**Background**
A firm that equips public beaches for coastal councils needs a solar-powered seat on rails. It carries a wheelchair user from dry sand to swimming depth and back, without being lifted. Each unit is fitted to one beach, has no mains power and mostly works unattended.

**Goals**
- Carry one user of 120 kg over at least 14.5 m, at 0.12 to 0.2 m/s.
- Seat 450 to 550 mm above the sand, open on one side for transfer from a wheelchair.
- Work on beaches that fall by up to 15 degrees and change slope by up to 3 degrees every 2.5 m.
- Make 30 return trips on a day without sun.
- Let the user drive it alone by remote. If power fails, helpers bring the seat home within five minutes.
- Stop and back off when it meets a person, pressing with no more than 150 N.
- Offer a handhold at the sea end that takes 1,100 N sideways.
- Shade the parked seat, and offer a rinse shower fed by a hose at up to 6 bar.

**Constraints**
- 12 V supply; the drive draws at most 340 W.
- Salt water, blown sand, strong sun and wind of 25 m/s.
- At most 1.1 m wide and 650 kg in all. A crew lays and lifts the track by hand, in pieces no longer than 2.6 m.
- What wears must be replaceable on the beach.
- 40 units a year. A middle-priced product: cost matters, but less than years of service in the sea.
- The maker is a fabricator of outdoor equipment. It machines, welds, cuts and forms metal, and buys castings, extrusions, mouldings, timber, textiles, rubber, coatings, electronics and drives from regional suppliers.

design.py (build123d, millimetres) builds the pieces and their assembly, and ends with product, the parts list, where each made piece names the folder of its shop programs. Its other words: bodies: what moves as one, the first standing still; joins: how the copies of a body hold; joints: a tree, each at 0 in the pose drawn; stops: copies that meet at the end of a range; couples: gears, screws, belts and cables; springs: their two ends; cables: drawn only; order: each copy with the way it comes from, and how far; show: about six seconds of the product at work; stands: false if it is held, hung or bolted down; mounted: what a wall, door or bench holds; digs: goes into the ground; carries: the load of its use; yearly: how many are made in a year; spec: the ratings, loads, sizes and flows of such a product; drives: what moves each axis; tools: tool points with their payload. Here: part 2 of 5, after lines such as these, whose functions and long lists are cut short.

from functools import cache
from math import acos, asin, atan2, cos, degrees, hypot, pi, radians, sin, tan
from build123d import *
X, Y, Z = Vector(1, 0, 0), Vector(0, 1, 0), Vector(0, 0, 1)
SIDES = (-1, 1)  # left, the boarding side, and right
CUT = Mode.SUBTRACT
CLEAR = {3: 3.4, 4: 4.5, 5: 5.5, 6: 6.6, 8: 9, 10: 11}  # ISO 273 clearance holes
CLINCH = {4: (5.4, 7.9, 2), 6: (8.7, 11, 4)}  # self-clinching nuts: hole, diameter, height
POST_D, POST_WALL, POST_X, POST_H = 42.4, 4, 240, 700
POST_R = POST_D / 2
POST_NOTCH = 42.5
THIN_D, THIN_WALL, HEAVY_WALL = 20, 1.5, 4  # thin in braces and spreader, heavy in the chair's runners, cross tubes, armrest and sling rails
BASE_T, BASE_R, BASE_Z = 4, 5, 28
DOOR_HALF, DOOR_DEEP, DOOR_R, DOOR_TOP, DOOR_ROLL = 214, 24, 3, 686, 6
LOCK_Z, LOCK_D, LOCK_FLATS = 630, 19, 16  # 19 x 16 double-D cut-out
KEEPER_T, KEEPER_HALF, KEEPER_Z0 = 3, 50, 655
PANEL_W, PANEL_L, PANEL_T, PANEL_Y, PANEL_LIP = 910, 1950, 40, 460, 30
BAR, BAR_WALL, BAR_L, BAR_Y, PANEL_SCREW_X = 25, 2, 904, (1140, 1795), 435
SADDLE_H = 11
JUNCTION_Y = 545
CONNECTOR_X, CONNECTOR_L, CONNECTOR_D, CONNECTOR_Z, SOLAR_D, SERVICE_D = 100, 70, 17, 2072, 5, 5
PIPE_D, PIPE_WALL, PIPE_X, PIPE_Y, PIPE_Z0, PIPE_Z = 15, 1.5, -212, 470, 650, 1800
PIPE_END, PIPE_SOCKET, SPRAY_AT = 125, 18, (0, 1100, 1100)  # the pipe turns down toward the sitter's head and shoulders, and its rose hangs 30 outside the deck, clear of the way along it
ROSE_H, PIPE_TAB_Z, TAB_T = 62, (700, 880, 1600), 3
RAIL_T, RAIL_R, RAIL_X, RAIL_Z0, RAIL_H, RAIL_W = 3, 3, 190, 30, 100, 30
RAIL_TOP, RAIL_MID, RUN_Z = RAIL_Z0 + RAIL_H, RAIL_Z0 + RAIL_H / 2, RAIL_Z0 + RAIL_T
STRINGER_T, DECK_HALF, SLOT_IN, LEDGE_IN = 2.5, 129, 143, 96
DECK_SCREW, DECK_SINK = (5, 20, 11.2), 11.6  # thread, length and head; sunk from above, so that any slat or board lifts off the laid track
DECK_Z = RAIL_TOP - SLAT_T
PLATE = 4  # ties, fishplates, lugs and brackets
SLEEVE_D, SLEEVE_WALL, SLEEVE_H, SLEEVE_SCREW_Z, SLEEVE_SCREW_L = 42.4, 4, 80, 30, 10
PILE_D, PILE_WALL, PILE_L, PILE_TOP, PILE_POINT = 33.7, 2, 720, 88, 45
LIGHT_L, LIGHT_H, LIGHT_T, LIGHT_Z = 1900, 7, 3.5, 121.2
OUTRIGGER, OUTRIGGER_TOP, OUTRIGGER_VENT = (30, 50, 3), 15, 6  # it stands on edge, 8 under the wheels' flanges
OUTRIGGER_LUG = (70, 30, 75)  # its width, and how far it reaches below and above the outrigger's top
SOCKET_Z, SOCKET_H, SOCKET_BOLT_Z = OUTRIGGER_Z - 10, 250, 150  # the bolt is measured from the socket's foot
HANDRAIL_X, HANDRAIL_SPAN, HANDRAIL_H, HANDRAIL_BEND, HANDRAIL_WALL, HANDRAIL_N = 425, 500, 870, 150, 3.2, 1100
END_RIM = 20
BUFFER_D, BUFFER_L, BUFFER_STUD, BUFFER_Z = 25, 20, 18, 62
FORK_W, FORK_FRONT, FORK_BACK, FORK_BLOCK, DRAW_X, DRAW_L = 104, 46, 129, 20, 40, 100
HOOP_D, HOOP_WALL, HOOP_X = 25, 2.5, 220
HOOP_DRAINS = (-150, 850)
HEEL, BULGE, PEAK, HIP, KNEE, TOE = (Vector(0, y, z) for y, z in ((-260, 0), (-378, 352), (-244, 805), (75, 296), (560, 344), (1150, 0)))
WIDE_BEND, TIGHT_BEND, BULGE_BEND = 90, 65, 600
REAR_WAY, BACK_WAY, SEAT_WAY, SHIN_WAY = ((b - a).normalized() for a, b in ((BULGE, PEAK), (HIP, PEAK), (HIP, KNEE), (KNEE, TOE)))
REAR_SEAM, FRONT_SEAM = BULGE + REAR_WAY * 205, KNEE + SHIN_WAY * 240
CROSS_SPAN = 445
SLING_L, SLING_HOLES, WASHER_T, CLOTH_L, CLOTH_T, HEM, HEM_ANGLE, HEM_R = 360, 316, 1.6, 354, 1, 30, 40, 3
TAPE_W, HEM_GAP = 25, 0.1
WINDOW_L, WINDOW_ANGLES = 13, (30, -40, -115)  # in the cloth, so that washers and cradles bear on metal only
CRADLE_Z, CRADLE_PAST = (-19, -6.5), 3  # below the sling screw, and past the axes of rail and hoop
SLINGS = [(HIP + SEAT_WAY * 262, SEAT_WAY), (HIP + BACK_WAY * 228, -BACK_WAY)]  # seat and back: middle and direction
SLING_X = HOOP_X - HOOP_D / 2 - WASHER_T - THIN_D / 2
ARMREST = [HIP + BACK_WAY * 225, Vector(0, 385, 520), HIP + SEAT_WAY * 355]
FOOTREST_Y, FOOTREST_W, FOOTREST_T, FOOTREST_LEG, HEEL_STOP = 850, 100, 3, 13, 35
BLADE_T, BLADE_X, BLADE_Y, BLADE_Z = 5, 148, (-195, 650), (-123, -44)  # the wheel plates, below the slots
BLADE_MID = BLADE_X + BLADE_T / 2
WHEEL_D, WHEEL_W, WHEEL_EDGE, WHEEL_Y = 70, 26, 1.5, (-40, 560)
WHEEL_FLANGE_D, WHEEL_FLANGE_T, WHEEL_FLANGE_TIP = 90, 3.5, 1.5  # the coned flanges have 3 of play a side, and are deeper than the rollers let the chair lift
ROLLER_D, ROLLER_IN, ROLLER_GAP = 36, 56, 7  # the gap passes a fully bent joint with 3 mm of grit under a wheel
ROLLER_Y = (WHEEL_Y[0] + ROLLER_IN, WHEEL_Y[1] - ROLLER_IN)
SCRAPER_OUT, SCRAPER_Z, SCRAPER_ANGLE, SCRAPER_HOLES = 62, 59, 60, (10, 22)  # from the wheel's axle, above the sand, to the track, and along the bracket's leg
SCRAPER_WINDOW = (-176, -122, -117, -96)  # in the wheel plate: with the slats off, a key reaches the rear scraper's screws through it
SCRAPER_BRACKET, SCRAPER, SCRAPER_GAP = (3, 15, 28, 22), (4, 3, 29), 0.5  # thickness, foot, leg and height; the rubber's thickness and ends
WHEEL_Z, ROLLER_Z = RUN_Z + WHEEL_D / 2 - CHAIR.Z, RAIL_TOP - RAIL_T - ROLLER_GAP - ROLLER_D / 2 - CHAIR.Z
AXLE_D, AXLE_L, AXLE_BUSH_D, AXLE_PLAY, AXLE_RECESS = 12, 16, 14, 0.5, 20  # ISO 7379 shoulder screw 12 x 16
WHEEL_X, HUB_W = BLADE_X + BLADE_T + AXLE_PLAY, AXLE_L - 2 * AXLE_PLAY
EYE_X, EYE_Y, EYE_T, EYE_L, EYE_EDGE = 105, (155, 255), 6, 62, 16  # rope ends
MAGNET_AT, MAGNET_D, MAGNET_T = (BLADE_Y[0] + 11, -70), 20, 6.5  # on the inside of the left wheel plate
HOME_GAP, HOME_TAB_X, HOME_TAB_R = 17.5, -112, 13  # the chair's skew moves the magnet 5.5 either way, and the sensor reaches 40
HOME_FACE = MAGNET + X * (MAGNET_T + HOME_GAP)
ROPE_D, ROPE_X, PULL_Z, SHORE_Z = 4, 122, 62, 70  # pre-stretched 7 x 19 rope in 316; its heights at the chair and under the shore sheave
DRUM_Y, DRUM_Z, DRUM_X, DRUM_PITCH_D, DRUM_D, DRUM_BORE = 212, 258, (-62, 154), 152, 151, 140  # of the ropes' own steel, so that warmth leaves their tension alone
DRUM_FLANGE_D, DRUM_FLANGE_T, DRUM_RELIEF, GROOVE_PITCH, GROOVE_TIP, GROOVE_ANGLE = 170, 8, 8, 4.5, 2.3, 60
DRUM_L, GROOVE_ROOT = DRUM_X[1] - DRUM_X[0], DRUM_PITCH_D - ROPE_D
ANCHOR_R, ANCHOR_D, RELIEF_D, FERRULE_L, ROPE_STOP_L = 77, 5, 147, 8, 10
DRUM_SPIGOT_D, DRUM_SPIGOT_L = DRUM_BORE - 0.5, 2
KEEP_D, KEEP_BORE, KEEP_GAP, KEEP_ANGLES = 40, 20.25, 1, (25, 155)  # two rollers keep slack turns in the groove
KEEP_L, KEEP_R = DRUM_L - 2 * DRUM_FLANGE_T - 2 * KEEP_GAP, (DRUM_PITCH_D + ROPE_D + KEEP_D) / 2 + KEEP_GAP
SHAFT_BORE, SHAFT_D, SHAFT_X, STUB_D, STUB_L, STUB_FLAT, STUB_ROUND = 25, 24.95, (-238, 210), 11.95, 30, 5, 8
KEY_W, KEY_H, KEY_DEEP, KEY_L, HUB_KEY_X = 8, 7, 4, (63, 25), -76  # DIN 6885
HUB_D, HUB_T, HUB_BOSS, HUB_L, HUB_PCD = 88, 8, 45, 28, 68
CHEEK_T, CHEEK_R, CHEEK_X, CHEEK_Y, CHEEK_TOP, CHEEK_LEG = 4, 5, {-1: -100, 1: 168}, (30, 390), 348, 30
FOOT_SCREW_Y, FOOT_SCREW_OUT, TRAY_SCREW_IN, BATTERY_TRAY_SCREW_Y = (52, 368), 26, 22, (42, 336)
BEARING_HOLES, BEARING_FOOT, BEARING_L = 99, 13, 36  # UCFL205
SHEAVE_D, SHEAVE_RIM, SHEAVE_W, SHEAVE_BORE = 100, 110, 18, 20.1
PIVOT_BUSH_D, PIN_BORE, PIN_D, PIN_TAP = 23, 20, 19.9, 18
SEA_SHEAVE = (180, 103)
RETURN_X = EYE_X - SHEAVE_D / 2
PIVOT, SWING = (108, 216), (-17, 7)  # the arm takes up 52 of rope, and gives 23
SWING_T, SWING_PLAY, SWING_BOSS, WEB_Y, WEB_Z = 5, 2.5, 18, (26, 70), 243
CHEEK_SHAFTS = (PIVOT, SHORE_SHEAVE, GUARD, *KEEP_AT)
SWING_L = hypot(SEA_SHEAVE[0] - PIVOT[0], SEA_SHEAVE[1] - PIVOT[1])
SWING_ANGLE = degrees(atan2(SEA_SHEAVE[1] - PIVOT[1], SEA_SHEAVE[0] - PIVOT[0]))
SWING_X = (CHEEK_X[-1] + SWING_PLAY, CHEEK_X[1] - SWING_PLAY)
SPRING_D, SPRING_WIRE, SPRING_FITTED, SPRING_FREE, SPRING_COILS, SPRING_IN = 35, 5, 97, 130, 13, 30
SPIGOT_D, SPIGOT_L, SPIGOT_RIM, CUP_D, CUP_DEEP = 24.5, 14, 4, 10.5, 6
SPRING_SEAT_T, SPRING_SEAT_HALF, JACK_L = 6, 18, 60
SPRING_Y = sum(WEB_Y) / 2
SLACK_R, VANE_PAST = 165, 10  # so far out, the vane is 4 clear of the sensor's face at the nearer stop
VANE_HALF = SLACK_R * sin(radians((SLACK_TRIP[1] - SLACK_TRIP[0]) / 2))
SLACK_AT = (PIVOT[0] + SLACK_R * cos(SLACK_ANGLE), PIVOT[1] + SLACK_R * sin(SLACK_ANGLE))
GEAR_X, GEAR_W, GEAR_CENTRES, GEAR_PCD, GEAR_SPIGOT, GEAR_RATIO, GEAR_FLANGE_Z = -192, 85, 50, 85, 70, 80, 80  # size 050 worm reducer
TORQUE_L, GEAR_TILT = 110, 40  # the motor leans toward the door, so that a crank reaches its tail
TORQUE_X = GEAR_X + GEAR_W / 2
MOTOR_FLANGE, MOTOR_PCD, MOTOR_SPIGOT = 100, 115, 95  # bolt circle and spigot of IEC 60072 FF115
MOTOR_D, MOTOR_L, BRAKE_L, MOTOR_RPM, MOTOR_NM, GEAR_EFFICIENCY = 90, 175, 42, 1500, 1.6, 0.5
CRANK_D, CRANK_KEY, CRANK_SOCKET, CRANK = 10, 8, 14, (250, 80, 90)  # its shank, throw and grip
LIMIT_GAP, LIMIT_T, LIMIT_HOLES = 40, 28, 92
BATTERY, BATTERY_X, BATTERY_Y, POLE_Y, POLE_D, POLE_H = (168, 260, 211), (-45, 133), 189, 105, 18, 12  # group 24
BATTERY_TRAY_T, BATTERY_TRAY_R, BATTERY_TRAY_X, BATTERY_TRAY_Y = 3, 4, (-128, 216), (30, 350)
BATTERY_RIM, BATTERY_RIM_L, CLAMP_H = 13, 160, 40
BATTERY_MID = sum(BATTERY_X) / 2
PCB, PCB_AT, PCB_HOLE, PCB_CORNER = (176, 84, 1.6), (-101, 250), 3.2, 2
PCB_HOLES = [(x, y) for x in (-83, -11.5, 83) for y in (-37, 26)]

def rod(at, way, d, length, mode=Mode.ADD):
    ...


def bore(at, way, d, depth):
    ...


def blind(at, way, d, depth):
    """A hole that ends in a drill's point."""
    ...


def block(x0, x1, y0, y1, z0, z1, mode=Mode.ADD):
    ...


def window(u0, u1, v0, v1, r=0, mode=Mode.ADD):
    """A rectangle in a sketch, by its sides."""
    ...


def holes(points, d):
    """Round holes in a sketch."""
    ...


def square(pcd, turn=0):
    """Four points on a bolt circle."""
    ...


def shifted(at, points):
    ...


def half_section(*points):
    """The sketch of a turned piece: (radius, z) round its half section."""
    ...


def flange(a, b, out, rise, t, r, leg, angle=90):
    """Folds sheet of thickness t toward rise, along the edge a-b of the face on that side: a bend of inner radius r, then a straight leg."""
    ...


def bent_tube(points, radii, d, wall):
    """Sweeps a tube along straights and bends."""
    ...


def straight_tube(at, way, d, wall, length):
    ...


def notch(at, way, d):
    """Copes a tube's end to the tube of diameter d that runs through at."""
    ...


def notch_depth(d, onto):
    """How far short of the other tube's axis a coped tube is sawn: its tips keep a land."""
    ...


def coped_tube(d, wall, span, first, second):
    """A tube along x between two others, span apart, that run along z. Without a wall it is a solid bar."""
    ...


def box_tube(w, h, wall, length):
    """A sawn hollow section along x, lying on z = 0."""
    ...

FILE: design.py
def make_buffer_bracket():
    web, z0, z1 = RAIL_X - RAIL_T, RUN_Z + 0.1, RAIL_TOP - RAIL_T - 0.1
    with BuildPart() as bracket:
        with BuildSketch(Plane.XZ) as outline:
            window(-14, web - BLADE_MID, z0, z1)
            chamfer(outline.vertices(), 5)
            holes([(0, BUFFER_Z)], CLEAR[6])
        extrude(amount=PLATE / 2, both=True)
    return bracket.part


def make_sensor_tab():
    """Hangs under the left stringer."""
    with BuildPart() as tab:
        with BuildSketch(Plane.YZ):
            window(-HOME_TAB_R, HOME_TAB_R, 0, DECK_Z - STRINGER_T - HOME_FACE.Z)
            Circle(HOME_TAB_R)
            holes([(0, 0)], 12)  # M12 x 1
        extrude(amount=PLATE)
    return tab.part


# ---- Sea end
OUTRIGGER_L = 2 * (HANDRAIL_X - notch_depth(OUTRIGGER[0], POST_NOTCH))


def make_outrigger():
    """Coped to a socket at each end, and welded all round: its top and bottom walls take the handrail's moment."""
    with BuildPart() as outrigger:
        box_tube(*OUTRIGGER, OUTRIGGER_L)
        for s in SIDES:
            notch((s * HANDRAIL_X, 0, 0), Z, POST_NOTCH)
        bore((0, 0, 0), Z, OUTRIGGER_VENT, OUTRIGGER[2])
    return outrigger.part


def make_outrigger_lug():
    """Straddles the outrigger, whose top is at z = 0, and is welded to the rail's web."""
    (wide, below, above), gap = OUTRIGGER_LUG, OUTRIGGER[0] / 2 + 0.1
    with BuildPart() as lug:
        with BuildSketch(Plane.YZ):
            window(-wide / 2, wide / 2, -below, above, 10)
            window(-gap, gap, -below, 0, mode=CUT)
        extrude(amount=PLATE)
    return lug.part


def make_handrail_socket():
    """The leg bears on its wall at mouth and foot. The bolt only keeps the leg in, and sand falls out below."""
    with BuildPart() as socket:
        straight_tube((0, 0, 0), Z, SLEEVE_D, SLEEVE_WALL, SOCKET_H)
        bore((0, -SLEEVE_D / 2, SOCKET_BOLT_Z), Y, CLEAR[8], SLEEVE_D)
    return socket.part


HANDRAIL_LINE = [(0, s * HANDRAIL_SPAN / 2, z) for s, z in ((-1, 0), (-1, HANDRAIL_H), (1, HANDRAIL_H), (1, 0))]


def make_handrail():
    with BuildPart() as handrail:
        bent_tube(HANDRAIL_LINE, [HANDRAIL_BEND] * 2, PILE_D, HANDRAIL_WALL)
        for s in SIDES:
            bore((0, (s * HANDRAIL_SPAN - PILE_D) / 2, SOCKET_BOLT_Z), Y, CLEAR[8], PILE_D)
    return handrail.part


def make_end_plate():
    """Welded across the rails' ends. Its rims stiffen it against the ropes, and shield the bolts' heads."""
    fold = PLATE + BASE_R
    z0, z1 = RAIL_Z0 + fold, RAIL_TOP - fold
    with BuildPart() as plate:
        with BuildSketch(Plane.XZ):
            window(-RAIL_X, RAIL_X, z0, z1)
            holes([(s * BLADE_MID, BUFFER_Z) for s in SIDES], CLEAR[6])
            holes([(RETURN_X + s * DRAW_X, PULL_Z) for s in SIDES], CLEAR[10])
        extrude(amount=-PLATE)
        for z, out in ((z0, -Z), (z1, Z)):
            flange((-RAIL_X, PLATE, z), (RAIL_X, PLATE, z), out, Y, PLATE, BASE_R, END_RIM)
    return plate.part


def make_fork_plate():
    """Two, welded to the block, hold the return sheave and guard its groove."""
    with BuildPart() as plate:
        with BuildSketch() as outline:
            window(-FORK_W / 2, FORK_W / 2, -FORK_FRONT, FORK_BACK)
            fillet(outline.vertices().group_by(Axis.Y)[0], 40)
            holes([(0, 0)], RETURN_HOLE)
        extrude(amount=PLATE)
    return plate.part


def make_fork_block():
    """Two draw bolts pull it toward the end plate, which sets the ropes when the track is laid. Their nuts are drawn up until the bolts turn stiffly."""
    with BuildPart() as bar:
        Box(FORK_W, FORK_BLOCK, FORK_BLOCK)
        for s in SIDES:
            bore((s * DRAW_X, FORK_BLOCK / 2, 0), -Y, 10, FORK_BLOCK)
    return bar.part


PIN_LENGTHS = {"return": FORK_BLOCK, "cheek": CHEEK_X[1] - CHEEK_X[-1], "swing": SWING_X[1] - SWING_X[0] - 2 * SWING_T,
               "torque": CHEEK_X[-1] - CHEEK_T - TORQUE_X - PLATE}
LEAD_IN, RETURN_HOLE, TORQUE_HOLE = 0.8, 10.5, 8.5


def make_return_pin():
    with BuildPart() as pin:
        rod((0, 0, 0), Z, PIN_D, PIN_LENGTHS["return"])
        chamfer(pin.edges().filter_by(GeomType.CIRCLE), LEAD_IN)
        bore((0, 0, 0), Z, RETURN_HOLE, PIN_LENGTHS["return"])
    return pin.part


# ---- Chair: 316, TIG welded and polished
HOOP_TOP = ([REAR_SEAM, PEAK, HIP, KNEE, FRONT_SEAM], [WIDE_BEND, TIGHT_BEND, WIDE_BEND])
HOOP_RUNNER = ([FRONT_SEAM, TOE, HEEL, BULGE, REAR_SEAM], [TIGHT_BEND, WIDE_BEND, BULGE_BEND])
SLING_SCREWS = [middle + way * (s * SLING_HOLES / 2) for middle, way in SLINGS for s in SIDES]
CROSS_TUBE = (THIN_D, HEAVY_WALL, 2 * HOOP_X, HOOP_D, HOOP_D)


def make_hoop_top():
    with BuildPart() as hoop:
        bent_tube(*HOOP_TOP, HOOP_D, HOOP_WALL)
        for at in SLING_SCREWS:
            bore(at - X * HOOP_D / 2, X, CLEAR[6], HOOP_D)
    return hoop.part


def make_hoop_runner():
    with BuildPart() as hoop:
        bent_tube(*HOOP_RUNNER, HOOP_D, HEAVY_WALL)
        for y in HOOP_DRAINS:
            bore((0, y, 0), -Z, 5, HOOP_D)
    return hoop.part


def make_cross_tube():
    return coped_tube(*CROSS_TUBE)


ARMREST_LINE = [ARMREST[0] + (ARMREST[1] - ARMREST[0]).normalized() * 9, ARMREST[1], ARMREST[2] + (ARMREST[1] - ARMREST[2]).normalized() * 9]
ARMREST_NOTCHES = [(ARMREST[0], BACK_WAY), (ARMREST[2], SEAT_WAY)]


def make_armrest():
    with BuildPart() as armrest:
        bent_tube(ARMREST_LINE, [TIGHT_BEND], THIN_D, HEAVY_WALL)
        for at, way in ARMREST_NOTCHES:
            notch(at, way, HOOP_D)
    return armrest.part


def make_footrest():
    """Its underside, at z = 0, lies on the runners. The front rim hangs between them; the rear one stands up, and keeps the heels from slipping under the chair."""
    t, x, y = FOOTREST_T, HOOP_X - HOOP_D / 2, FOOTREST_W / 2 - 2 * FOOTREST_T
    with BuildPart() as footrest:
        with BuildSketch():
            Rectangle(2 * HOOP_X, 2 * y)
            with GridLocations(45, 0, 8, 1):
                SlotOverall(50, 7, 90, mode=CUT)
        extrude(amount=t)
        flange((-x, y, 0), (x, y, 0), Y, -Z, t, t, FOOTREST_LEG)
        flange((-x, -y, t), (x, -y, t), -Y, Z, t, t, HEEL_STOP)
        fillet(footrest.edges().filter_by(Axis.Y).group_by(Axis.Z)[-1], 15)
    return footrest.part


AXLES = [(y, WHEEL_Z) for y in WHEEL_Y] + [(y, ROLLER_Z) for y in ROLLER_Y]


def make_wheel_plate():
    """Reaches down through the slot; the two lower cross tubes lie in its notches."""
    (y0, y1), (z0, z1) = BLADE_Y, BLADE_Z
    with BuildPart() as plate:
        with BuildSketch(Plane.YZ) as outline:
            with BuildLine():
                Polyline((y0, z0), (y1, z0), (y1, z1), (CROSS_SPAN + 75, z1), (CROSS_SPAN + 25, -4), (-25, -4), (-55, z1), (y0, z1), close=True)
            make_face()
            fillet(outline.vertices(), 6)
            holes([(0, 0), (CROSS_SPAN, 0)], THIN_D + 0.1)
            holes(AXLES, 10.2)
            holes([MAGNET_AT], 4)
            window(*SCRAPER_WINDOW, 5, CUT)
        extrude(amount=BLADE_T / 2, both=True)
    return plate.part


def make_rope_lug():
    with BuildPart() as lug:
        with BuildSketch() as outline:
            window(-EYE_EDGE, BLADE_X - EYE_X, EYE_Y[0] - EYE_EDGE, EYE_Y[1] + EYE_EDGE)
            fillet(outline.vertices().group_by(Axis.X)[0], 12)
            holes([(0, y) for y in EYE_Y], CLEAR[6])
        extrude(amount=BLADE_T)
    return lug.part


SCRAPER_WAY = Y.rotate(Axis.Z, -SCRAPER_ANGLE)
SCRAPER_FACE = Plane(origin=X * 2 * SCRAPER_BRACKET[0] + Z.cross(SCRAPER_WAY) * 2 * SCRAPER_BRACKET[0], x_dir=SCRAPER_WAY, z_dir=Z.cross(SCRAPER_WAY))  # the leg's leading face


def make_scraper_bracket():
    """Its foot is welded to the wheel plate, at x = 0, and its leg slants ahead over the rail's flange."""
    t, foot, leg, high = SCRAPER_BRACKET
    with BuildPart() as bracket:
        block(0, t, -foot, 0, -high / 2, high / 2)
        flange((t, 0, -high / 2), (t, 0, high / 2), Y, X, t, t, leg, SCRAPER_ANGLE)
        for along in SCRAPER_HOLES:
            bore(SCRAPER_FACE.origin + SCRAPER_WAY * along, -SCRAPER_FACE.z_dir, 4, t)
    return bracket.part


def make_scraper():
    """A rubber blade ahead of each wheel. It ploughs sand and shell inward, off the flange's open edge."""
    t, start, end = SCRAPER
    with BuildPart() as blade:
        with BuildSketch(Plane.XZ):
            window((start - end) / 2, (end - start) / 2, RUN_Z + SCRAPER_GAP - SCRAPER_Z, SCRAPER_BRACKET[3] / 2)
            holes([(along - (start + end) / 2, 0) for along in SCRAPER_HOLES], CLEAR[4])
        extrude(amount=-t)
    return blade.part


def make_sling_rail():
    with BuildPart() as tube:
        straight_tube((0, -SLING_L / 2, 0), Y, THIN_D, HEAVY_WALL, SLING_L)
        for s in SIDES:
            bore((-THIN_D / 2, s * SLING_HOLES / 2, 0), X, 6, THIN_D)
    return tube.part


def make_sling_cradle():
    """Welded under the hoop at each sling screw. The rail, whose axis is y, lies in it, so that the screw takes only the cloth's inward pull."""
    span = HOOP_X - SLING_X
    with BuildPart() as cradle:
        with BuildSketch(Plane.XZ) as outline:
            window(-CRADLE_PAST, span + CRADLE_PAST, *CRADLE_Z)
            fillet(outline.vertices().group_by(Axis.Y)[0], 5)
            holes([(0, 0)], THIN_D)
            holes([(span, 0)], HOOP_D)
        extrude(amount=BLADE_T / 2, both=True)
    return cradle.part


HEM_TURN = radians(HEM_ANGLE)
HEM_LEG = (THIN_D / 2 * (1 + cos(HEM_TURN)) - HEM_GAP - (HEM_R + CLOTH_T) * (1 - cos(HEM_TURN))) / sin(HEM_TURN)
HEM_X, HEM_Z = SLING_X - (THIN_D / 2 + CLOTH_T + HEM_R) * sin(HEM_TURN) - HEM_LEG * cos(HEM_TURN) - HEM / 2, THIN_D / 2 - HEM_GAP - CLOTH_T  # the middle of the hem's underside


def make_cloth():
    """Mesh with a sleeve round each sling rail; the rail's washers and cradles lie in its windows."""
    r, t, a, leg, half = THIN_D / 2, CLOTH_T, HEM_TURN, HEM_LEG, Y * CLOTH_L / 2
    fan = [(THIN_D * cos(radians(angle)), THIN_D * sin(radians(angle))) for angle in WINDOW_ANGLES]
    with BuildPart() as cloth:
        block(-SLING_X, SLING_X, -CLOTH_L / 2, CLOTH_L / 2, r, r + t)
        for s in SIDES:
            rail_at, back, under = X * s * SLING_X, Vector(-s * cos(a), 0, sin(a)), Vector(-s * sin(a), 0, -cos(a))
            flange(rail_at + Z * r - half, rail_at + Z * r + half, X * s, -Z, t, r, leg, 180 + HEM_ANGLE)
            hem = rail_at + under * (r + t) + back * leg
            flange(hem - half, hem + half, back, under, t, HEM_R, HEM, HEM_ANGLE)
            for k in SIDES:
                with BuildSketch(Plane(origin=rail_at + Y * k * SLING_HOLES / 2, x_dir=X * s, z_dir=-Y * s)):
                    Polygon((0, 0), *fan[::-1], align=None)
                extrude(amount=WINDOW_L / 2, both=True, mode=CUT)
    return cloth.part


def make_hem_tape():
    """Three rows of stitches go through tape, hem and mesh, and close the sleeve. The tape keeps them from tearing out of the open weave."""
    with BuildPart() as tape:
        with BuildSketch():
            Rectangle(TAPE_W, CLOTH_L)
        extrude(amount=-CLOTH_T)
    return tape.part


def wheel_bore():
    c = 0.5
    return [(AXLE_RECESS / 2, WHEEL_W), (AXLE_RECESS / 2, HUB_W), (AXLE_BUSH_D / 2 + c, HUB_W), (AXLE_BUSH_D / 2, HUB_W - c), (AXLE_BUSH_D / 2, 0)]


def make_wheel():
    r, rim = WHEEL_D / 2, WHEEL_FLANGE_D / 2
    with BuildPart() as wheel:
        revolve(half_section(*wheel_bore(), (rim, 0), (rim, WHEEL_FLANGE_TIP), (r, WHEEL_FLANGE_T), (r, WHEEL_W - WHEEL_EDGE), (r - WHEEL_EDGE, WHEEL_W)))
    return wheel.part


def make_roller():
    r = ROLLER_D / 2
    with BuildPart() as roller:
        revolve(half_section(*wheel_bore(), (r, 0), (r, WHEEL_W - WHEEL_EDGE), (r - WHEEL_EDGE, WHEEL_W)))
    return roller.part


# ---- Winch. Turned pieces have their axis along z, which lies along x in the product.
GROOVE_TOP = GROOVE_TIP + (DRUM_D - GROOVE_ROOT) * tan(radians(GROOVE_ANGLE / 2))
GROOVE_FROM = DRUM_FLANGE_T + DRUM_RELIEF
GROOVE_PHASE = ROPE_X - DRUM_X[0]  # where the groove crosses the drum's own +x


def make_drum():
    """The barrel, with one left-hand groove: the sea rope winds into the turns that the shore rope leaves."""
    r, root, far = DRUM_D / 2, GROOVE_ROOT / 2, DRUM_L - GROOVE_FROM
    spread = (r + 0.2 - root) * tan(radians(GROOVE_ANGLE / 2))
    with BuildPart(mode=Mode.PRIVATE) as turn:
        path = Edge.make_helix(GROOVE_PITCH, GROOVE_PITCH, root, lefthand=True)
        half = GROOVE_TIP / 2
        sweep(half_section((root, -half), (r + 0.2, -half - spread), (r + 0.2, half + spread), (root, half)), path=path, is_frenet=True)
    first = GROOVE_PHASE - GROOVE_PITCH * ((GROOVE_PHASE - GROOVE_FROM + GROOVE_TOP) // GROOVE_PITCH + 1)
    with BuildPart() as drum:
        rod((0, 0, GROOVE_FROM), Z, DRUM_D, far - GROOVE_FROM)
        with Locations(*[(0, 0, first + k * GROOVE_PITCH) for k in range(int((far + GROOVE_TOP - first) // GROOVE_PITCH) + 1)]):
            add(turn.part, mode=CUT)
        for z in (DRUM_FLANGE_T, far):
            rod((0, 0, z), Z, RELIEF_D, DRUM_RELIEF)
        bore((0, 0, 0), Z, DRUM_BORE, DRUM_L)
    return drum.part


def make_drum_flange():
    """Its spigot centres it in the barrel, to which it is welded. The hub is screwed to the left one; in the right one these holes drain the drum."""
    with BuildPart() as disc:
        rod((0, 0, 0), Z, DRUM_FLANGE_D, DRUM_FLANGE_T)
        rod((0, 0, DRUM_FLANGE_T), Z, DRUM_SPIGOT_D, DRUM_SPIGOT_L)
        bore((0, 0, 0), Z, SHAFT_BORE, DRUM_FLANGE_T + DRUM_SPIGOT_L)
        bore((ANCHOR_R, 0, 0), Z, ANCHOR_D, DRUM_FLANGE_T)  # the rope's ferrule or stop bears behind this hole
        for x, y in square(HUB_PCD):
            bore((x, y, 0), Z, 8, DRUM_FLANGE_T + DRUM_SPIGOT_L)
    return disc.part


def make_rope_roller():
    """It lies loose on its shaft between the drum's flanges, just clear of the ropes."""
    with BuildPart() as roller:
        rod((0, 0, 0), Z, KEEP_D, KEEP_L)
        chamfer(roller.edges().filter_by(GeomType.CIRCLE), LEAD_IN)
        bore((0, 0, 0), Z, KEEP_BORE, KEEP_L)
    return roller.part


KEYWAY_TOP = SHAFT_D / 2 - KEY_DEEP + KEY_H + 0.3
HUB_SCREW_Z = 10


def make_hub():
    r, boss, inner = HUB_D / 2, HUB_BOSS / 2, SHAFT_BORE / 2
    with BuildPart() as hub:
        revolve(half_section((inner + 0.5, 0), (boss - 1, 0), (boss, 1), (boss, HUB_L - HUB_T), (r - 1, HUB_L - HUB_T), (r, HUB_L - HUB_T + 1), (r, HUB_L), (inner, HUB_L), (inner, 0.5)))
        block(0, KEYWAY_TOP, -KEY_W / 2, KEY_W / 2, 0, HUB_L, CUT)
        for x, y in square(HUB_PCD):
            bore((x, y, HUB_L - HUB_T), Z, CLEAR[8], HUB_T)
        bore((0, 0, HUB_SCREW_Z), Y, 8, boss)
    return hub.part


SHAFT_L = SHAFT_X[1] - SHAFT_X[0]
KEYS = list(zip((GEAR_X - SHAFT_X[0], HUB_KEY_X - SHAFT_X[0]), KEY_L))  # middle along the shaft, and length


def make_drum_shaft():
    r, stub, end = SHAFT_D / 2, STUB_D / 2, SHAFT_L + STUB_L
    with BuildPart() as shaft:
        revolve(half_section((0, 0), (r - 1, 0), (r, 1), (r, SHAFT_L - 1), (r - 1, SHAFT_L), (stub, SHAFT_L), (stub, end - 0.5), (stub - 0.5, end), (0, end)))
        with BuildSketch(Plane.YZ.offset(r - KEY_DEEP)):
            for z, length in KEYS:
                with Locations((0, z)):
                    SlotOverall(length, KEY_W, 90)
        extrude(amount=KEY_DEEP, mode=CUT)
        block(STUB_FLAT, r, -r, r, SHAFT_L + STUB_ROUND, end, CUT)
    return shaft.part


def pin(length):
    """A shaft that is screwed between two plates."""
    with BuildPart() as shaft:
        rod((0, 0, 0), Z, PIN_D, length)
        chamfer(shaft.edges().filter_by(GeomType.CIRCLE), LEAD_IN)
        for z, way in ((0, Z), (length, -Z)):
            bore((0, 0, z), way, 8, PIN_TAP)
            blind((0, 0, z), way, 6.8, PIN_TAP + 5)
    return shaft.part


def make_cheek_shaft():
    return pin(PIN_LENGTHS["cheek"])


def make_swing_shaft():
    return pin(PIN_LENGTHS["swing"])


def make_torque_spacer():
    with BuildPart() as spacer:
        rod((0, 0, 0), Z, PIN_D, PIN_LENGTHS["torque"])
        chamfer(spacer.edges().filter_by(GeomType.CIRCLE), LEAD_IN)
        bore((0, 0, 0), Z, TORQUE_HOLE, PIN_LENGTHS["torque"])
    return spacer.part


SHEAVE_GROOVE, SHEAVE_FLARE = 2.5, 2  # the groove's radius, and the chamfers of its mouth

def make_sheave():
    """It runs on its shaft without a bush. While it turns, the least side pull of the rope slides it along."""
    r, root, inner, mid = SHEAVE_RIM / 2, (SHEAVE_D - ROPE_D) / 2, SHEAVE_BORE / 2, SHEAVE_W / 2
    with BuildPart() as sheave:
        with BuildSketch(Plane.XZ):
            with BuildLine():
                a, b = (root + SHEAVE_GROOVE, mid - SHEAVE_GROOVE), (root + SHEAVE_GROOVE, mid + SHEAVE_GROOVE)
                c = SHEAVE_FLARE
                Polyline(b, (r - c, b[1]), (r, b[1] + c), (r, SHEAVE_W - 1), (r - 1, SHEAVE_W), (inner + 0.5, SHEAVE_W), (inner, SHEAVE_W - 0.5), (inner, 0), (r, 0), (r, a[1] - c), (r - c, a[1]), a)
                ThreePointArc(a, (root, mid), b)
            make_face()
        revolve()
    return sheave.part


def swung(angle):
    """Where the tension arm carries its shaft."""
    return PIVOT[0] + SWING_L * cos(radians(SWING_ANGLE + angle)), PIVOT[1] + SWING_L * sin(radians(SWING_ANGLE + angle))


def cheek(side):
    """Its inner face lies at x = 0. The foot turns outward, and the top, which carries the batteries, inward."""
    fold, (y0, y1), out = CHEEK_T + CHEEK_R, CHEEK_Y, X * side
    play = 0.3
    slack = degrees(play / SWING_L)
    with BuildPart() as plate:
        with BuildSketch(Plane.YZ):
            window(y0, y1, BASE_Z + fold, CHEEK_TOP - fold)
            holes([(DRUM_Y, DRUM_Z)], 30)
            holes([(DRUM_Y + s * BEARING_HOLES / 2, DRUM_Z) for s in SIDES], CLEAR[10])
            holes(CHEEK_SHAFTS, 8.2)
            with BuildLine(mode=Mode.PRIVATE) as arc:
                ThreePointArc(swung(SWING[0] + slack), swung(sum(SWING) / 2), swung(SWING[1] - slack))
            SlotArc(arc.edge(), 13 + 2 * play, mode=CUT)  # its ends stop the tension arm
            window(225, 305, 105, 180, 20, CUT)
            window(75, 145, 236, 280, 15, CUT)  # the ropes are fed into the drum, and the sea rope is taken up, through here
            if side < 0:
                holes([(DRUM_Y + TORQUE_L, DRUM_Z)], CLEAR[8])
                holes([SLACK_AT], 12)  # M12 x 1
            else:
                holes([(DRUM_Y, DRUM_Z + s * LIMIT_HOLES / 2) for s in SIDES], 4)
        extrude(amount=side * CHEEK_T)
        flange(out * CHEEK_T + (0, y0, BASE_Z + fold), out * CHEEK_T + (0, y1, BASE_Z + fold), -Z, out, CHEEK_T, CHEEK_R, CHEEK_LEG)
        flange((0, y0, CHEEK_TOP - fold), (0, y1, CHEEK_TOP - fold), Z, -out, CHEEK_T, CHEEK_R, CHEEK_LEG)
        for y in FOOT_SCREW_Y:
            bore((side * FOOT_SCREW_OUT, y, BASE_Z), Z, CLEAR[6], CHEEK_T)
        for y in BATTERY_TRAY_SCREW_Y:
            bore((-side * TRAY_SCREW_IN, y, CHEEK_TOP), -Z, CLINCH[6][0], CHEEK_T)
    return plate.part


def make_left_cheek():
    return cheek(-1)


def make_right_cheek():
    return cheek(1)


SPRING_X = [CHEEK_X[s] - s * SPRING_IN for s in SIDES]
SPRING_Z = WEB_Z - SPIGOT_RIM - SPRING_FITTED


def make_tension_arm():
    """Two springs lift its web, which pulls the sea rope's sheave back. Its left leg ends in the vane that covers the slack sensor."""
    t, r, (y0, y1) = SWING_T, CHEEK_R, WEB_Y
    x0, x1, low = SWING_X[0] + t + r, SWING_X[1] - t - r, WEB_Z - r
    with BuildPart() as arm:
        with BuildSketch(Plane.XY.offset(WEB_Z)):
            window(x0, x1, y0, y1)
            holes([(x, SPRING_Y) for x in SPRING_X], CLEAR[8])
        extrude(amount=t)
        for x, out, face in ((x0, -X, SWING_X[0]), (x1, X, SWING_X[1] - t)):
            flange((x, y0, WEB_Z), (x, y1, WEB_Z), out, -Z, t, r, 0)
            with BuildSketch(Plane.YZ.offset(face)):
                with Locations(((PIVOT[0] + SEA_SHEAVE[0]) / 2, (PIVOT[1] + SEA_SHEAVE[1]) / 2)):
                    SlotCenterToCenter(SWING_L, 2 * SWING_BOSS, SWING_ANGLE)
                Polygon((y0, low), (y0, low - 20), (PIVOT[0] + 12, PIVOT[1] - 32), (PIVOT[0], PIVOT[1] + SWING_BOSS), (y1, PIVOT[1] + SWING_BOSS), (y1, low), align=None)
                if out.X < 0:
                    with Locations(Location(PIVOT, SWING_ANGLE)):
                        window(SWING_L - SWING_BOSS, SLACK_R + VANE_PAST, -VANE_HALF, VANE_HALF, 3)
                holes([PIVOT], PIVOT_BUSH_D)
                holes([SEA_SHEAVE], 8.2)
            extrude(amount=t)
    return arm.part


def make_spring_seat():
    """Tapped for the jack bolt, which goes in from below after the spring, and winds it up."""
    with BuildPart() as seat:
        with BuildSketch() as outline:
            window(-SPRING_IN, SPRING_SEAT_HALF, -SPRING_SEAT_HALF, SPRING_SEAT_HALF)
            fillet(outline.vertices().group_by(Axis.X)[-1], 8)
            holes([(0, 0)], 10)
        extrude(amount=-SPRING_SEAT_T)
    return seat.part


def spigot_blank():
    r, rim = SPIGOT_D / 2, SPRING_D / 2
    revolve(half_section((0, 0), (rim, 0), (rim, SPIGOT_RIM), (r, SPIGOT_RIM), (r, SPIGOT_L - 1), (r - 1, SPIGOT_L), (0, SPIGOT_L)))


def make_spring_spigot():
    """Screwed to the tension arm from above."""
    with BuildPart() as spigot:
        spigot_blank()
        bore((0, 0, 0), Z, 8, SPIGOT_L)
    return spigot.part


def make_jack_cup():
    """The spring's lower spigot: it rides on the jack bolt's tip."""
    with BuildPart() as cup:
        spigot_blank()
        bore((0, 0, 0), Z, CUP_D, CUP_DEEP)
    return cup.part


def make_spring():
    with BuildPart() as spring:
        straight_tube((0, 0, 0), Z, SPRING_D, SPRING_WIRE, SPRING_FITTED)
    return spring.part


def make_torque_arm():
    with BuildPart() as arm:
        with BuildSketch():
            with BuildLine(mode=Mode.PRIVATE) as rims:
                CenterArc((0, 0), 56, 0, 360)
                CenterArc((TORQUE_L, 0), 16, 0, 360)
            make_hull(rims.edges())
            holes([(0, 0)], GEAR_SPIGOT + 0.3)
            holes([*square(GEAR_PCD, GEAR_TILT), (TORQUE_L, 0)], CLEAR[8])
        extrude(amount=PLATE)
    return arm.part


BATTERY_TRAY_SCREWS = [(CHEEK_X[s] - s * TRAY_SCREW_IN, y) for y in BATTERY_TRAY_SCREW_Y for s in SIDES]  # the front two also hold the clamp
BATTERY_ENDS = [BATTERY_Y + s * (BATTERY[1] / 2 - 1) for s in SIDES]


def make_battery_tray():
    """Three rims. The front is open, so that the batteries slide out flat."""
    t, r, (x0, x1), (y0, y1), rear = BATTERY_TRAY_T, BATTERY_TRAY_R, BATTERY_TRAY_X, BATTERY_TRAY_Y, BATTERY_ENDS[1]
    left, right = BATTERY_MID - BATTERY_RIM_L / 2, BATTERY_MID + BATTERY_RIM_L / 2
    with BuildPart() as tray:
        with BuildSketch():
            window(x0, x1, y0, y1)
            window(left - t, right + t, rear, y1, mode=CUT)
            holes(BATTERY_TRAY_SCREWS, CLEAR[6])
        extrude(amount=-t)
        for x, out in ((x0, -X), (x1, X)):
            flange((x, y0, 0), (x, y1, 0), out, Z, t, r, BATTERY_RIM)
        flange((left, rear, 0), (right, rear, 0), Y, Z, t, r, BATTERY_RIM)
    return tray.part


def make_battery_clamp():
    """An angle that shuts the tray's front, far below the poles."""
    t, r, (x0, x1) = BATTERY_TRAY_T, BATTERY_TRAY_R, BATTERY_TRAY_X
    heel = BATTERY_ENDS[0] - t - r
    with BuildPart() as clamp:
        with BuildSketch():
            window(x0 + r, x1 - r, BATTERY_TRAY_Y[0], heel)
            holes(BATTERY_TRAY_SCREWS[:2], CLEAR[6])
        extrude(amount=t)
        flange((x0 + r, heel, t), (x1 - r, heel, t), Y, Z, t, r, CLAMP_H - t - r)
    return clamp.part


def make_control_board():
    """The bare board. Its processor ramps the motor, stops the chair at each end and on a rope fault, backs it off an obstacle, and sends it out only on a good battery."""
    with BuildPart() as board:
        with BuildSketch():
            RectangleRounded(*PCB[:2], PCB_CORNER)
            holes(PCB_HOLES, PCB_HOLE)
        extrude(amount=PCB[2])
    return board.part


# ---- Standard parts
ACROSS_FLATS = {5: 8, 6: 10, 8: 13, 10: 16}
NUT_H = {5: 4.7, 6: 5.2, 8: 6.8, 10: 8.4}
CAP_HEAD = {4: (7, 4, 3), 6: (10, 6, 5), 8: (13, 8, 6), 10: (16, 10, 8)}  # diameter, height, key
BUTTON_HEAD = {4: (7.6, 2.2, 2.5), 6: (10.5, 3.3, 4), 8: (14, 4.4, 5)}


def hexagon(flats, z0, z1, mode=Mode.ADD):
    with BuildSketch(Plane.XY.offset(z0)) as outline:
        RegularPolygon(flats / 2, 6, major_radius=False)
    extrude(outline.sketch, amount=z1 - z0, mode=mode)


def cap_screw(d, length):
    head, high, key = CAP_HEAD[d]
    with BuildPart() as screw:
        rod((0, 0, 0), -Z, d, length)
        rod((0, 0, 0), Z, head, high)
        hexagon(key, high / 2, high, CUT)
    return screw.part


def button_screw(d, length):
    head, high, key = BUTTON_HEAD[d]
    with BuildPart() as screw:
        revolve(half_section((0, -length), (d / 2, -length), (d / 2, 0), (head / 2, 0), (head / 2, 0.15 * high), (0.45 * head, 0.45 * high), (0.2 * head, high), (0, high)))
        hexagon(key, high / 2, high, CUT)
    return screw.part


def pan_screw(d, length, head, high, point=0.0):
    with BuildPart() as screw:
        tip = [(0.1 * d, -length), (d / 2, point - length)] if point else [(d / 2, -length)]
        revolve(half_section((0, -length), *tip, (d / 2, 0), (head / 2, 0), (head / 2, 0.55 * high), (0.32 * head, high), (0, high)))
        block(-head / 4, head / 4, -0.4, 0.4, high / 2, high, CUT)
        block(-0.4, 0.4, -head / 4, head / 4, high / 2, high, CUT)
    return screw.part


def tapping_screw():
    return pan_screw(4.2, 13, 8, 3.5, 3.4)


def sunk_screw():
    d, length, head = DECK_SCREW
    with BuildPart() as screw:
        revolve(half_section((0, -length), (d / 2, -length), (d / 2, (d - head) / 2), (head / 2, 0), (0, 0)))
        hexagon(3, -2.2, 0, CUT)
    return screw.part


def hex_bolt(d, length):
    with BuildPart() as bolt:
        rod((0, 0, 0), -Z, d, length)
        hexagon(ACROSS_FLATS[d], 0, {6: 4, 8: 5.3, 10: 6.4}[d])
    return bolt.part


def set_screw(d, length):
    with BuildPart() as screw:
        revolve(half_section((0, 0), (d / 2, 0), (d / 2, 0.6 - length), (d / 2 - 0.6, -length), (0, -length)))
        hexagon(d / 2, -0.4 * d, 0, CUT)
    return screw.part


def nut(d, flats, high):
    with BuildPart() as body:
        hexagon(flats, 0, high)
        bore((0, 0, 0), Z, d, high)
    return body.part


def lock_nut(d):
    high = NUT_H[d] + 0.3 * d
    with BuildPart() as body:
        hexagon(ACROSS_FLATS[d], 0, NUT_H[d])
        rod((0, 0, 0), Z, 0.9 * ACROSS_FLATS[d], high)
        bore((0, 0, 0), Z, d, high)
    return body.part


def ring(inner, outer, high):
    with BuildPart() as body:
        straight_tube((0, 0, 0), Z, outer, (outer - inner) / 2, high)
    return body.part


def turned(*points):
    with BuildPart() as body:
        revolve(half_section(*points))
    return body.part


def clinch_nut(d):
    hole, body, high = CLINCH[d]
    return turned((d / 2, -0.9), (hole / 2, -0.9), (hole / 2, 0), (body / 2, 0), (body / 2, high), (d / 2, high))


def shoulder_screw(d, length, thread, thread_l, head, high, key):
    """It stands on its shoulder at z = 0."""
    with BuildPart() as screw:
        rod((0, 0, 0), -Z, thread, thread_l)
        rod((0, 0, 0), Z, d - 0.03, length)
        rod((0, 0, length), Z, head, high)
        hexagon(key, length + high / 3, length + high, CUT)
    return screw.part


def parallel_key(w, h, length):
    """Lies along z, and rises along x."""
    with BuildPart() as key:
        with BuildSketch(Plane.YZ):
            SlotOverall(length, w, 90)
        extrude(amount=h)
    return key.part


def make_gland():
    with BuildPart() as gland:
        revolve(half_section((3.25, -8), (6, -8), (6, 5.5), (8.35, 5.5), (8.35, 16), (6, 22), (3.25, 22)))
        hexagon(15, 0, 3.5)
        bore((0, 0, 0), Z, 6.5, 4)
    return gland.part


def box_plug(w, h, wall):
    """Closes a rectangular tube."""
    with BuildPart() as plug:
        with BuildSketch():
            RectangleRounded(w, h, 1.5 * wall)
        extrude(amount=4)
        with BuildSketch():
            RectangleRounded(w - 2 * wall + 0.04, h - 2 * wall + 0.04, 0.5 * wall)
        extrude(amount=-10)
    return plug.part


def make_saddle():
    with BuildPart() as saddle:
        straight_tube((0, 0, 0), -Z, BAR, (BAR - CLEAR[6]) / 2, SADDLE_H + POST_R / 2)
        notch((0, 0, -SADDLE_H - POST_R), Y, POST_D)
    return saddle.part


def make_solar_connector():
    """A mated pair, along z."""
    r, lead = CONNECTOR_D / 2, SOLAR_D / 2
    half = [(lead, 0), (r - 3, 0), (r, 5), (r, 18), (r - 2, 18), (r - 2, 26), (r, 26)]
    return turned(*half, *[(x, CONNECTOR_L - z) for x, z in half[::-1]])


SERVICE_TIED = (THIN_D + SERVICE_D) / 2  # from the spreader's axis to the cable's


def make_cable_tie():
    """Round the spreader, whose axis is z, and the service cable."""
    t, wide = 1, 4.8
    with BuildPart() as band:
        with BuildSketch():
            for grow, mode in ((t, Mode.ADD), (0, CUT)):
                with BuildLine(mode=Mode.PRIVATE) as rims:
                    CenterArc((0, 0), THIN_D / 2 + grow, 0, 360)
                    CenterArc((SERVICE_TIED, 0), SERVICE_D / 2 + grow, 0, 360)
                make_hull(rims.edges(), mode=mode)
            window(-3, 3, -THIN_D / 2 - t / 2, -THIN_D / 2 - 5)
        extrude(amount=wide / 2, both=True)
    return band.part


def round_plug(d, wall, depth, drain=0):
    inner = d / 2 - wall + 0.02
    return turned((drain / 2, -depth), (inner - 0.5, -depth), (inner, 1 - depth), (inner, 0), (d / 2, 0), (d / 2, 2), (d / 2 - 2.5, 4), (drain / 2, 4))


def edge_trim(opening, t, high):
    """A rubber channel round an opening in sheet of thickness t, whose top is at z = 0."""
    x0, x1, y0, y1, r = opening
    with BuildPart() as trim:
        with BuildSketch(Plane.XY.offset(-t - 1.5)):
            window(x0 - 6, x1 + 6, y0 - 6, y1 + 6, r + 6)
            window(x0 + 2, x1 - 2, y0 + 2, y1 - 2, r - 2, CUT)
        extrude(amount=t + 1.5 + high)
        with BuildSketch():
            window(x0 - 7, x1 + 7, y0 - 7, y1 + 7)
            window(*opening, CUT)
        extrude(amount=-t, mode=CUT)
    return trim.part


# ---- Bought units
LAMINATE_Z = PANEL_T - 7
PANEL_NUTS = [(s * PANEL_SCREW_X, y - PANEL_Y) for s in SIDES for y in BAR_Y]


def make_panel_frame():
    x = PANEL_W / 2
    with BuildPart() as frame:
        block(-x, x, 0, PANEL_L, 0, PANEL_T)
        block(9 - x, x - 9, 9, PANEL_L - 9, 2, PANEL_T, CUT)
        block(PANEL_LIP - x, x - PANEL_LIP, PANEL_LIP, PANEL_L - PANEL_LIP, 0, 2, CUT)
        block(3 - x, x - 3, 3, PANEL_L - 3, LAMINATE_Z, PANEL_T - 2, CUT)
        for z in (12, 26):  # the extrusion's two grooves
            with BuildSketch(Plane.XY.offset(z)):
                window(-x - 1, x + 1, -1, PANEL_L + 1)
                window(1 - x, x - 1, 1, PANEL_L - 1, mode=CUT)
            extrude(amount=2, mode=CUT)
        for s in SIDES:
            for y, out in ((0, -1), (PANEL_L, 1)):
                with Locations(*[Pos(s * x, y, z) * Rot(0, 0, 45 * s * out) for z in (0, PANEL_T)]):  # the mitre's seam
                    Box(3 * PANEL_LIP, 0.6, 1, mode=CUT)
                for z in (7, PANEL_T - 7):  # the corner's two screws
                    head = Vector(s * (x - 8), y, z)
                    rod(head, Y * out, 6, 1.5)
                    bore(head + Y * out * 1.5, -Y * out, 2.5, 1)
        for at in PANEL_NUTS:  # rivet nuts
            rod((*at, 2), Z, 10, 10)
            bore((*at, 0), Z, 6, 12)
    return frame.part


def make_panel_backsheet():
    with BuildPart() as sheet:
        block(3 - PANEL_W / 2, PANEL_W / 2 - 3, 3, PANEL_L - 3, LAMINATE_Z, PANEL_T - 2)
    return sheet.part


def make_panel_cells():
    columns, rows, pitch = 6, 13, 146
    with BuildPart() as cells:
        with BuildSketch(Plane.XY.offset(PANEL_T - 2)):
            with Locations((0, PANEL_L / 2)):
                Rectangle(columns * pitch, rows * pitch)
        extrude(amount=0.5)
        with BuildSketch(Plane.XY.offset(PANEL_T - 1.5)):
            with Locations((0, PANEL_L / 2)), GridLocations(pitch, pitch, columns, rows):
                Rectangle(pitch - 4, pitch - 4)
        extrude(amount=0.5)
    return cells.part


def make_junction_box():
    with BuildPart() as box:
        with BuildSketch(Plane.XY.offset(LAMINATE_Z)):
            with Locations((0, JUNCTION_Y - PANEL_Y)):
                RectangleRounded(120, 100, 10)
        extrude(amount=-20)
    return box.part


def make_rose():
    top, r = ROSE_H, PIPE_D / 2
    with BuildPart() as rose:
        revolve(half_section((0, 0), (19, 0), (19, 7), (12, 26), (12, 36), (10, 38), (10, top), (r, top), (r, top - PIPE_SOCKET), (5, top - PIPE_SOCKET), (5, 26), (16, 6), (16, 2), (0, 2)))
        with Locations((0, 0, 1)), PolarLocations(11, 8):
            Cylinder(1, 2, mode=CUT)
    return rose.part


VALVE_Z, VALVE_NECK = PIPE_Z0 - 22, 52  # the neck brings the lever out past the mast, on the boarding side


def make_valve_body():
    r = PIPE_D / 2
    with BuildPart() as body:
        revolve(half_section((5, -58), (6.5, -58), (6.5, -30), (11, -30), (11, -16), (15, -12), (15, 12), (10, 18), (10, 22 + PIPE_SOCKET), (r, 22 + PIPE_SOCKET), (r, 22), (5, 22)))
        rod((-8, 0, 0), -X, 16, VALVE_NECK - 8)
        Sphere(9.05, mode=CUT)
        bore((0, 0, 0), -X, 8.1, VALVE_NECK)
    return body.part


def make_valve_lever():
    """With its ball, which stands shut."""
    with BuildPart() as lever:
        Sphere(9)
        rod((0, 0, 0), -X, 8, VALVE_NECK + 4)
        with BuildSketch(Plane.YZ.offset(-VALVE_NECK - 0.5)):
            with Locations((14, 0)):
                SlotOverall(44, 14)
        extrude(amount=-5)
        bore((0, -10, 0), Y, 10, 20)
    return lever.part


LOCK_L, TONGUE_T, TONGUE_WASHER_T = DOOR_DEEP + KEEPER_T + 1, 2.5, 1


def make_lock_barrel():
    """Its z runs into the cabinet from the door's face."""
    with BuildPart() as barrel:
        rod((0, 0, 0), Z, LOCK_D, LOCK_L - 0.3)
        for s in SIDES:
            block(s * LOCK_FLATS / 2, s * LOCK_D, -LOCK_D, LOCK_D, 0, LOCK_L, CUT)
        revolve(half_section((0, 0), (13, 0), (13, -2), (11, -4), (0, -4)))
        bore((0, 0, -4), Z, 12.1, LOCK_L + 4)
        bore((0, 0, -4), Z, 15.1, 3)
    return barrel.part


def make_lock_plug():
    with BuildPart() as plug:
        rod((0, 0, -4), Z, 15, 2.9)
        rod((0, 0, -4), Z, 12, LOCK_L + 4)
        block(-4, 4, -4, 4, LOCK_L, LOCK_L + TONGUE_T - 0.2)
        bore((0, 0, LOCK_L + TONGUE_T), -Z, 4, 13)
        block(-0.8, 0.8, -4, 4, -4, 4, CUT)
    return plug.part


def make_lock_tongue():
    with BuildPart() as tongue:
        with BuildSketch(Plane.XY.offset(LOCK_L)):
            with Locations((0, -15)):
                SlotOverall(48, 18, 90)
            Rectangle(8.1, 8.1, mode=CUT)
        extrude(amount=TONGUE_T)
    return tongue.part


def make_bearing_housing():
    with BuildPart() as housing:
        with BuildSketch():
            with BuildLine(mode=Mode.PRIVATE) as rims:
                CenterArc((0, 0), 34, 0, 360)
                for s in SIDES:
                    CenterArc((s * BEARING_HOLES / 2, 0), 15.5, 0, 360)
            make_hull(rims.edges())
            holes([(s * BEARING_HOLES / 2, 0) for s in SIDES], CLEAR[10])
        extrude(amount=BEARING_FOOT)
        rod((0, 0, 0), Z, 64, 27)
        revolve(half_section((0, 0), (17.05, 0), (17.05, 8.45), (22.05, 8.45), (22.05, 23.55), (17.05, 23.55), (17.05, 27), (0, 27)), mode=CUT)
    return housing.part


BEARING_SCREW_Z = BEARING_L - 4.5


def make_bearing_insert():
    with BuildPart() as insert:
        revolve(half_section((SHAFT_BORE / 2, 2), (17, 2), (17, 8.5), (22, 8.5), (22, 23.5), (17, 23.5), (17, BEARING_L), (SHAFT_BORE / 2, BEARING_L)))
        bore((0, 0, BEARING_SCREW_Z), Y, 6, 18)
    return insert.part


# The worm reducer is drawn about the middle of its wheel, with its worm upright.
WORM_BEARINGS, WHEEL_BEARINGS = (-50, 38), (-35, 20)
WORM_AXIS = Vector(0, GEAR_CENTRES, 0)
MOTOR_SHAFT = 30
CLUTCH_AT, CLUTCH_WAIST, CLUTCH_MOUTH = Vector(15, -64, 0), 26, 28  # the release lever's boss, and the radii of the cones


def make_reducer_case():
    half = GEAR_W / 2
    with BuildPart() as case:
        with BuildSketch(Plane.YZ):
            window(-60, GEAR_CENTRES + 34, -60, 60, 8)
        extrude(amount=half, both=True)
        with BuildSketch(Plane.XZ.offset(52)):  # cooling ribs
            with GridLocations(12, 0, 5, 1):
                Rectangle(7, 96)
        extrude(amount=8, mode=CUT)
        rod((-half - 2.5, 0, 0), X, GEAR_SPIGOT, GEAR_W + 5)
        rod(CLUTCH_AT, Y, 22, 14)
        bore(CLUTCH_AT, Y, 10.1, 26)
        bore(CLUTCH_AT + Y * 8, Y, 14.1, 4)
        rod(WORM_AXIS + Z * 60, Z, 64, 12)
        with BuildSketch(Plane.XY.offset(GEAR_FLANGE_Z)):
            with Locations(WORM_AXIS):
                RectangleRounded(MOTOR_FLANGE, MOTOR_FLANGE, 6)
            holes(shifted((0, GEAR_CENTRES), square(MOTOR_PCD)), 8)
        extrude(amount=-12)
        bore(WORM_AXIS + Z * GEAR_FLANGE_Z, -Z, MOTOR_SPIGOT, 3)
        bore((-50, 0, 0), X, 40.1, 100)
        bore((-20, 0, 0), X, 88, 40)
        bore((WHEEL_BEARINGS[0], 0, 0), X, 68, 70)
        bore(WORM_AXIS - Z * 54, Z, 30.1, 140)
        bore(WORM_AXIS - Z * 38, Z, 42, 76)
        bore(WORM_AXIS + Z * WORM_BEARINGS[0], Z, 47, 12)
        bore(WORM_AXIS + Z * WORM_BEARINGS[1], Z, 47, 12)
        for y, z in square(GEAR_PCD):
            bore((half, y, z), -X, 8, 14)
    return case.part


def along_x(*points):
    """Revolves a half section of (x, radius) about x."""
    with BuildSketch() as section:
        with BuildLine():
            Polyline(*points, close=True)
        make_face()
    revolve(section.sketch, Axis.X)


def make_reducer_wheel():
    """It has no key: it drives the hub by the friction of two cones, in the oil."""
    with BuildPart() as wheel:
        along_x((-10, CLUTCH_MOUTH), (0, CLUTCH_WAIST), (10, CLUTCH_MOUTH), (10, 39.5), (-10, 39.5))
    return wheel.part


def make_reducer_hub():
    """The hollow shaft with its cones."""
    inner, waist, mouth = SHAFT_BORE / 2, CLUTCH_WAIST - 0.05, CLUTCH_MOUTH - 0.05
    with BuildPart() as hub:
        along_x((-46, inner), (46, inner), (46, 20), (20, 20), (20, 24), (19.5, 24), (19.5, 37), (18, 37), (18, 32), (12, 32), (12, 37), (10.5, 37), (10.5, mouth), (10, mouth), (0, waist),
                (-10, mouth), (-19, mouth), (-20, 24), (-20, 20), (-46, 20))
        block(-46, 46, 0, KEYWAY_TOP, -KEY_W / 2, KEY_W / 2, CUT)
    return hub.part


def make_clutch_lever():
    """Over a quarter turn its eccentric eases the grooved cone off, under load too. Drum and limit switch then run free, and helpers push the chair home."""
    with BuildPart() as lever:
        rod((0, -1, 0), Y, 10, 27)
        rod((0, 8.05, 0), Y, 14, 3.9)
        rod((-1, 26, 0), Y, 3.8, 5)
        with BuildSketch(Plane.XZ.offset(0.5)):
            with Locations((0, 28)):
                SlotOverall(72, 16, 90)
        extrude(amount=6)
    return lever.part


def make_reducer_worm():
    top = GEAR_FLANGE_Z - 4
    with BuildPart() as worm:
        revolve(half_section((0, -50), (12.5, -50), (12.5, -38), (14.5, -38), (14.5, -32), (10, -28), (10, 28), (14.5, 32), (14.5, 38), (12.5, 38), (12.5, top), (0, top)))
        bore((0, 0, top), -Z, 14, MOTOR_SHAFT)
        block(0, 9.3, -2.5, 2.5, top - MOTOR_SHAFT, top, CUT)
    return worm.part


MOTOR_LEADS = [(s * 10, MOTOR_D / 2 + 16, z) for s, z in ((1, 110), (-1, 95))]


def make_motor_case():
    with BuildPart() as case:
        with BuildSketch():
            RectangleRounded(MOTOR_FLANGE, MOTOR_FLANGE, 6)
            holes(square(MOTOR_PCD), CLEAR[8])
        extrude(amount=10)
        rod((0, 0, -2.5), Z, MOTOR_SPIGOT - 0.05, 2.5)
        rod((0, 0, 0), Z, MOTOR_D, MOTOR_L)
        block(-22, 22, 30, MOTOR_LEADS[0][1], 82, 124)
        bore((0, 0, 16), Z, 61, MOTOR_L - 30)
        bore((0, 0, -3), Z, 15.05, MOTOR_L + 3)
    return case.part


MOTOR_KEY_Z, MOTOR_TAIL = -17, MOTOR_L + BRAKE_L


def make_motor_armature():
    """Its tail ends flush with the brake, in a hexagon socket for the crank."""
    with BuildPart() as rotor:
        revolve(half_section((0, -MOTOR_SHAFT), (6.99, -MOTOR_SHAFT), (6.99, -3), (7.5, -3), (7.5, 16.1), (12, 16.1), (12, 24), (30, 30), (30, 120), (16, 128), (16, MOTOR_L - 14.1),
                             (7.5, MOTOR_L - 14.1), (7.5, MOTOR_L + 12), (34, MOTOR_L + 12), (34, MOTOR_L + 18), (7.5, MOTOR_L + 18), (7.5, MOTOR_TAIL), (0, MOTOR_TAIL)))
        hexagon(CRANK_KEY + 0.1, MOTOR_TAIL - CRANK_SOCKET, MOTOR_TAIL, CUT)
        with BuildSketch(Plane.YZ.offset(4)):
            with Locations((0, MOTOR_KEY_Z)):
                SlotOverall(20, 5, 90)
        extrude(amount=5)
    return rotor.part


BRAKE_LEAD, RELEASE_AT = (0, 50, MOTOR_L + 24), Vector(0, 28, MOTOR_TAIL)


def make_motor_brake():
    with BuildPart() as brake:
        rod((0, 0, MOTOR_L), Z, 84, BRAKE_L)
        block(-10, 10, 30, BRAKE_LEAD[1], BRAKE_LEAD[2] - 9, BRAKE_LEAD[2] + 9)
        bore((0, 0, MOTOR_L), Z, 16, BRAKE_L)
        bore((0, 0, MOTOR_L + 11.8), Z, 70, 6.4)
        bore(RELEASE_AT, -Z, 8.1, 12)
        bore(RELEASE_AT - Z * 8, -Z, 12.1, 4)
    return brake.part


def make_brake_lever():
    """A quarter turn of its cam lifts the brake, and keeps it lifted while the crank inches the chair."""
    with BuildPart() as lever:
        rod((0, 0, -11.95), Z, 12, 3.9)
        rod((0, 0, -9), Z, 8, 10)
        with BuildSketch(Plane.XY.offset(0.5)):
            with Locations((0, 19)):
                SlotOverall(52, 14, 90)
        extrude(amount=6)
    return lever.part


def make_hand_crank():
    """Its shank runs up z from the key."""
    shank, throw, grip = CRANK
    with BuildPart() as crank:
        hexagon(CRANK_KEY, 0, CRANK_SOCKET)
        with BuildLine(Plane.XZ) as line:
            FilletPolyline((0, CRANK_SOCKET), (0, shank), (throw, shank), (throw, shank + grip), radius=2 * CRANK_D)
        with BuildSketch(Plane.XY.offset(CRANK_SOCKET)) as section:
            Circle(CRANK_D / 2)
        sweep(section.sketch, path=line.wire())
    return crank.part


def make_limit_case():
    with BuildPart() as case:
        with BuildSketch():
            RectangleRounded(80, LIMIT_HOLES + 14, 8)
            holes([(0, s * LIMIT_HOLES / 2) for s in SIDES], CLEAR[4])
        extrude(amount=5)
        with BuildSketch():
            RectangleRounded(80, 76, 8)
        extrude(amount=LIMIT_T + 3)
        revolve(half_section((0, 0), (10.05, 0), (10.05, 7.9), (16.05, 7.9), (16.05, 16.1), (10.05, 16.1), (10.05, LIMIT_T + 0.5), (0, LIMIT_T + 0.5)), mode=CUT)
    return case.part


def make_limit_rotor():
    with BuildPart() as rotor:
        revolve(half_section((6, 0), (10, 0), (10, 8), (16, 8), (16, 16), (10, 16), (10, LIMIT_T), (6, LIMIT_T)))
        block(STUB_FLAT + 0.02, 7, -4, 4, 8, LIMIT_T)
    return rotor.part


SENSOR_L = 45


def make_sensor():
    """Its face is at z = 0."""
    return turned((0, 0), (6, 0), (6, 6 - SENSOR_L), (4, 4 - SENSOR_L), (4, -SENSOR_L), (0, -SENSOR_L))


def make_buffer():
    return turned((0, -BUFFER_STUD), (3, -BUFFER_STUD), (3, 0), (BUFFER_D / 2, 0), (BUFFER_D / 2, BUFFER_L - 2), (BUFFER_D / 2 - 2, BUFFER_L), (0, BUFFER_L))


def make_rope_eye():
    with BuildPart() as eye:
        rod((0, 0, -EYE_T / 2), Z, 16, EYE_T)
        block(-4, 4, 0, 20, -EYE_T / 2, EYE_T / 2)
        rod((0, 19, 0), Y, 7.5, EYE_L - 19)
        bore((0, 0, -EYE_T), Z, 6.3, 2 * EYE_T)
    return eye.part


def make_light_strip():
    with BuildPart() as strip:
        Box(LIGHT_T, LIGHT_L, LIGHT_H)
    return strip.part


def make_battery():
    w, length, h = BATTERY
    with BuildPart() as battery:
        with BuildSketch():
            RectangleRounded(w - 3, length - 3, 6)
        extrude(amount=h - 25)
        with BuildSketch(Plane.XY.offset(h - 25)):
            RectangleRounded(w, length, 7)
        extrude(amount=25)
        for s in SIDES:
            rod((0, s * POLE_Y, h), Z, POLE_D, POLE_H)
            block(-45, 45, s * length / 2, s * (length / 2 - 18), h - 55, h - 25, CUT)  # a grip in each end
    return battery.part
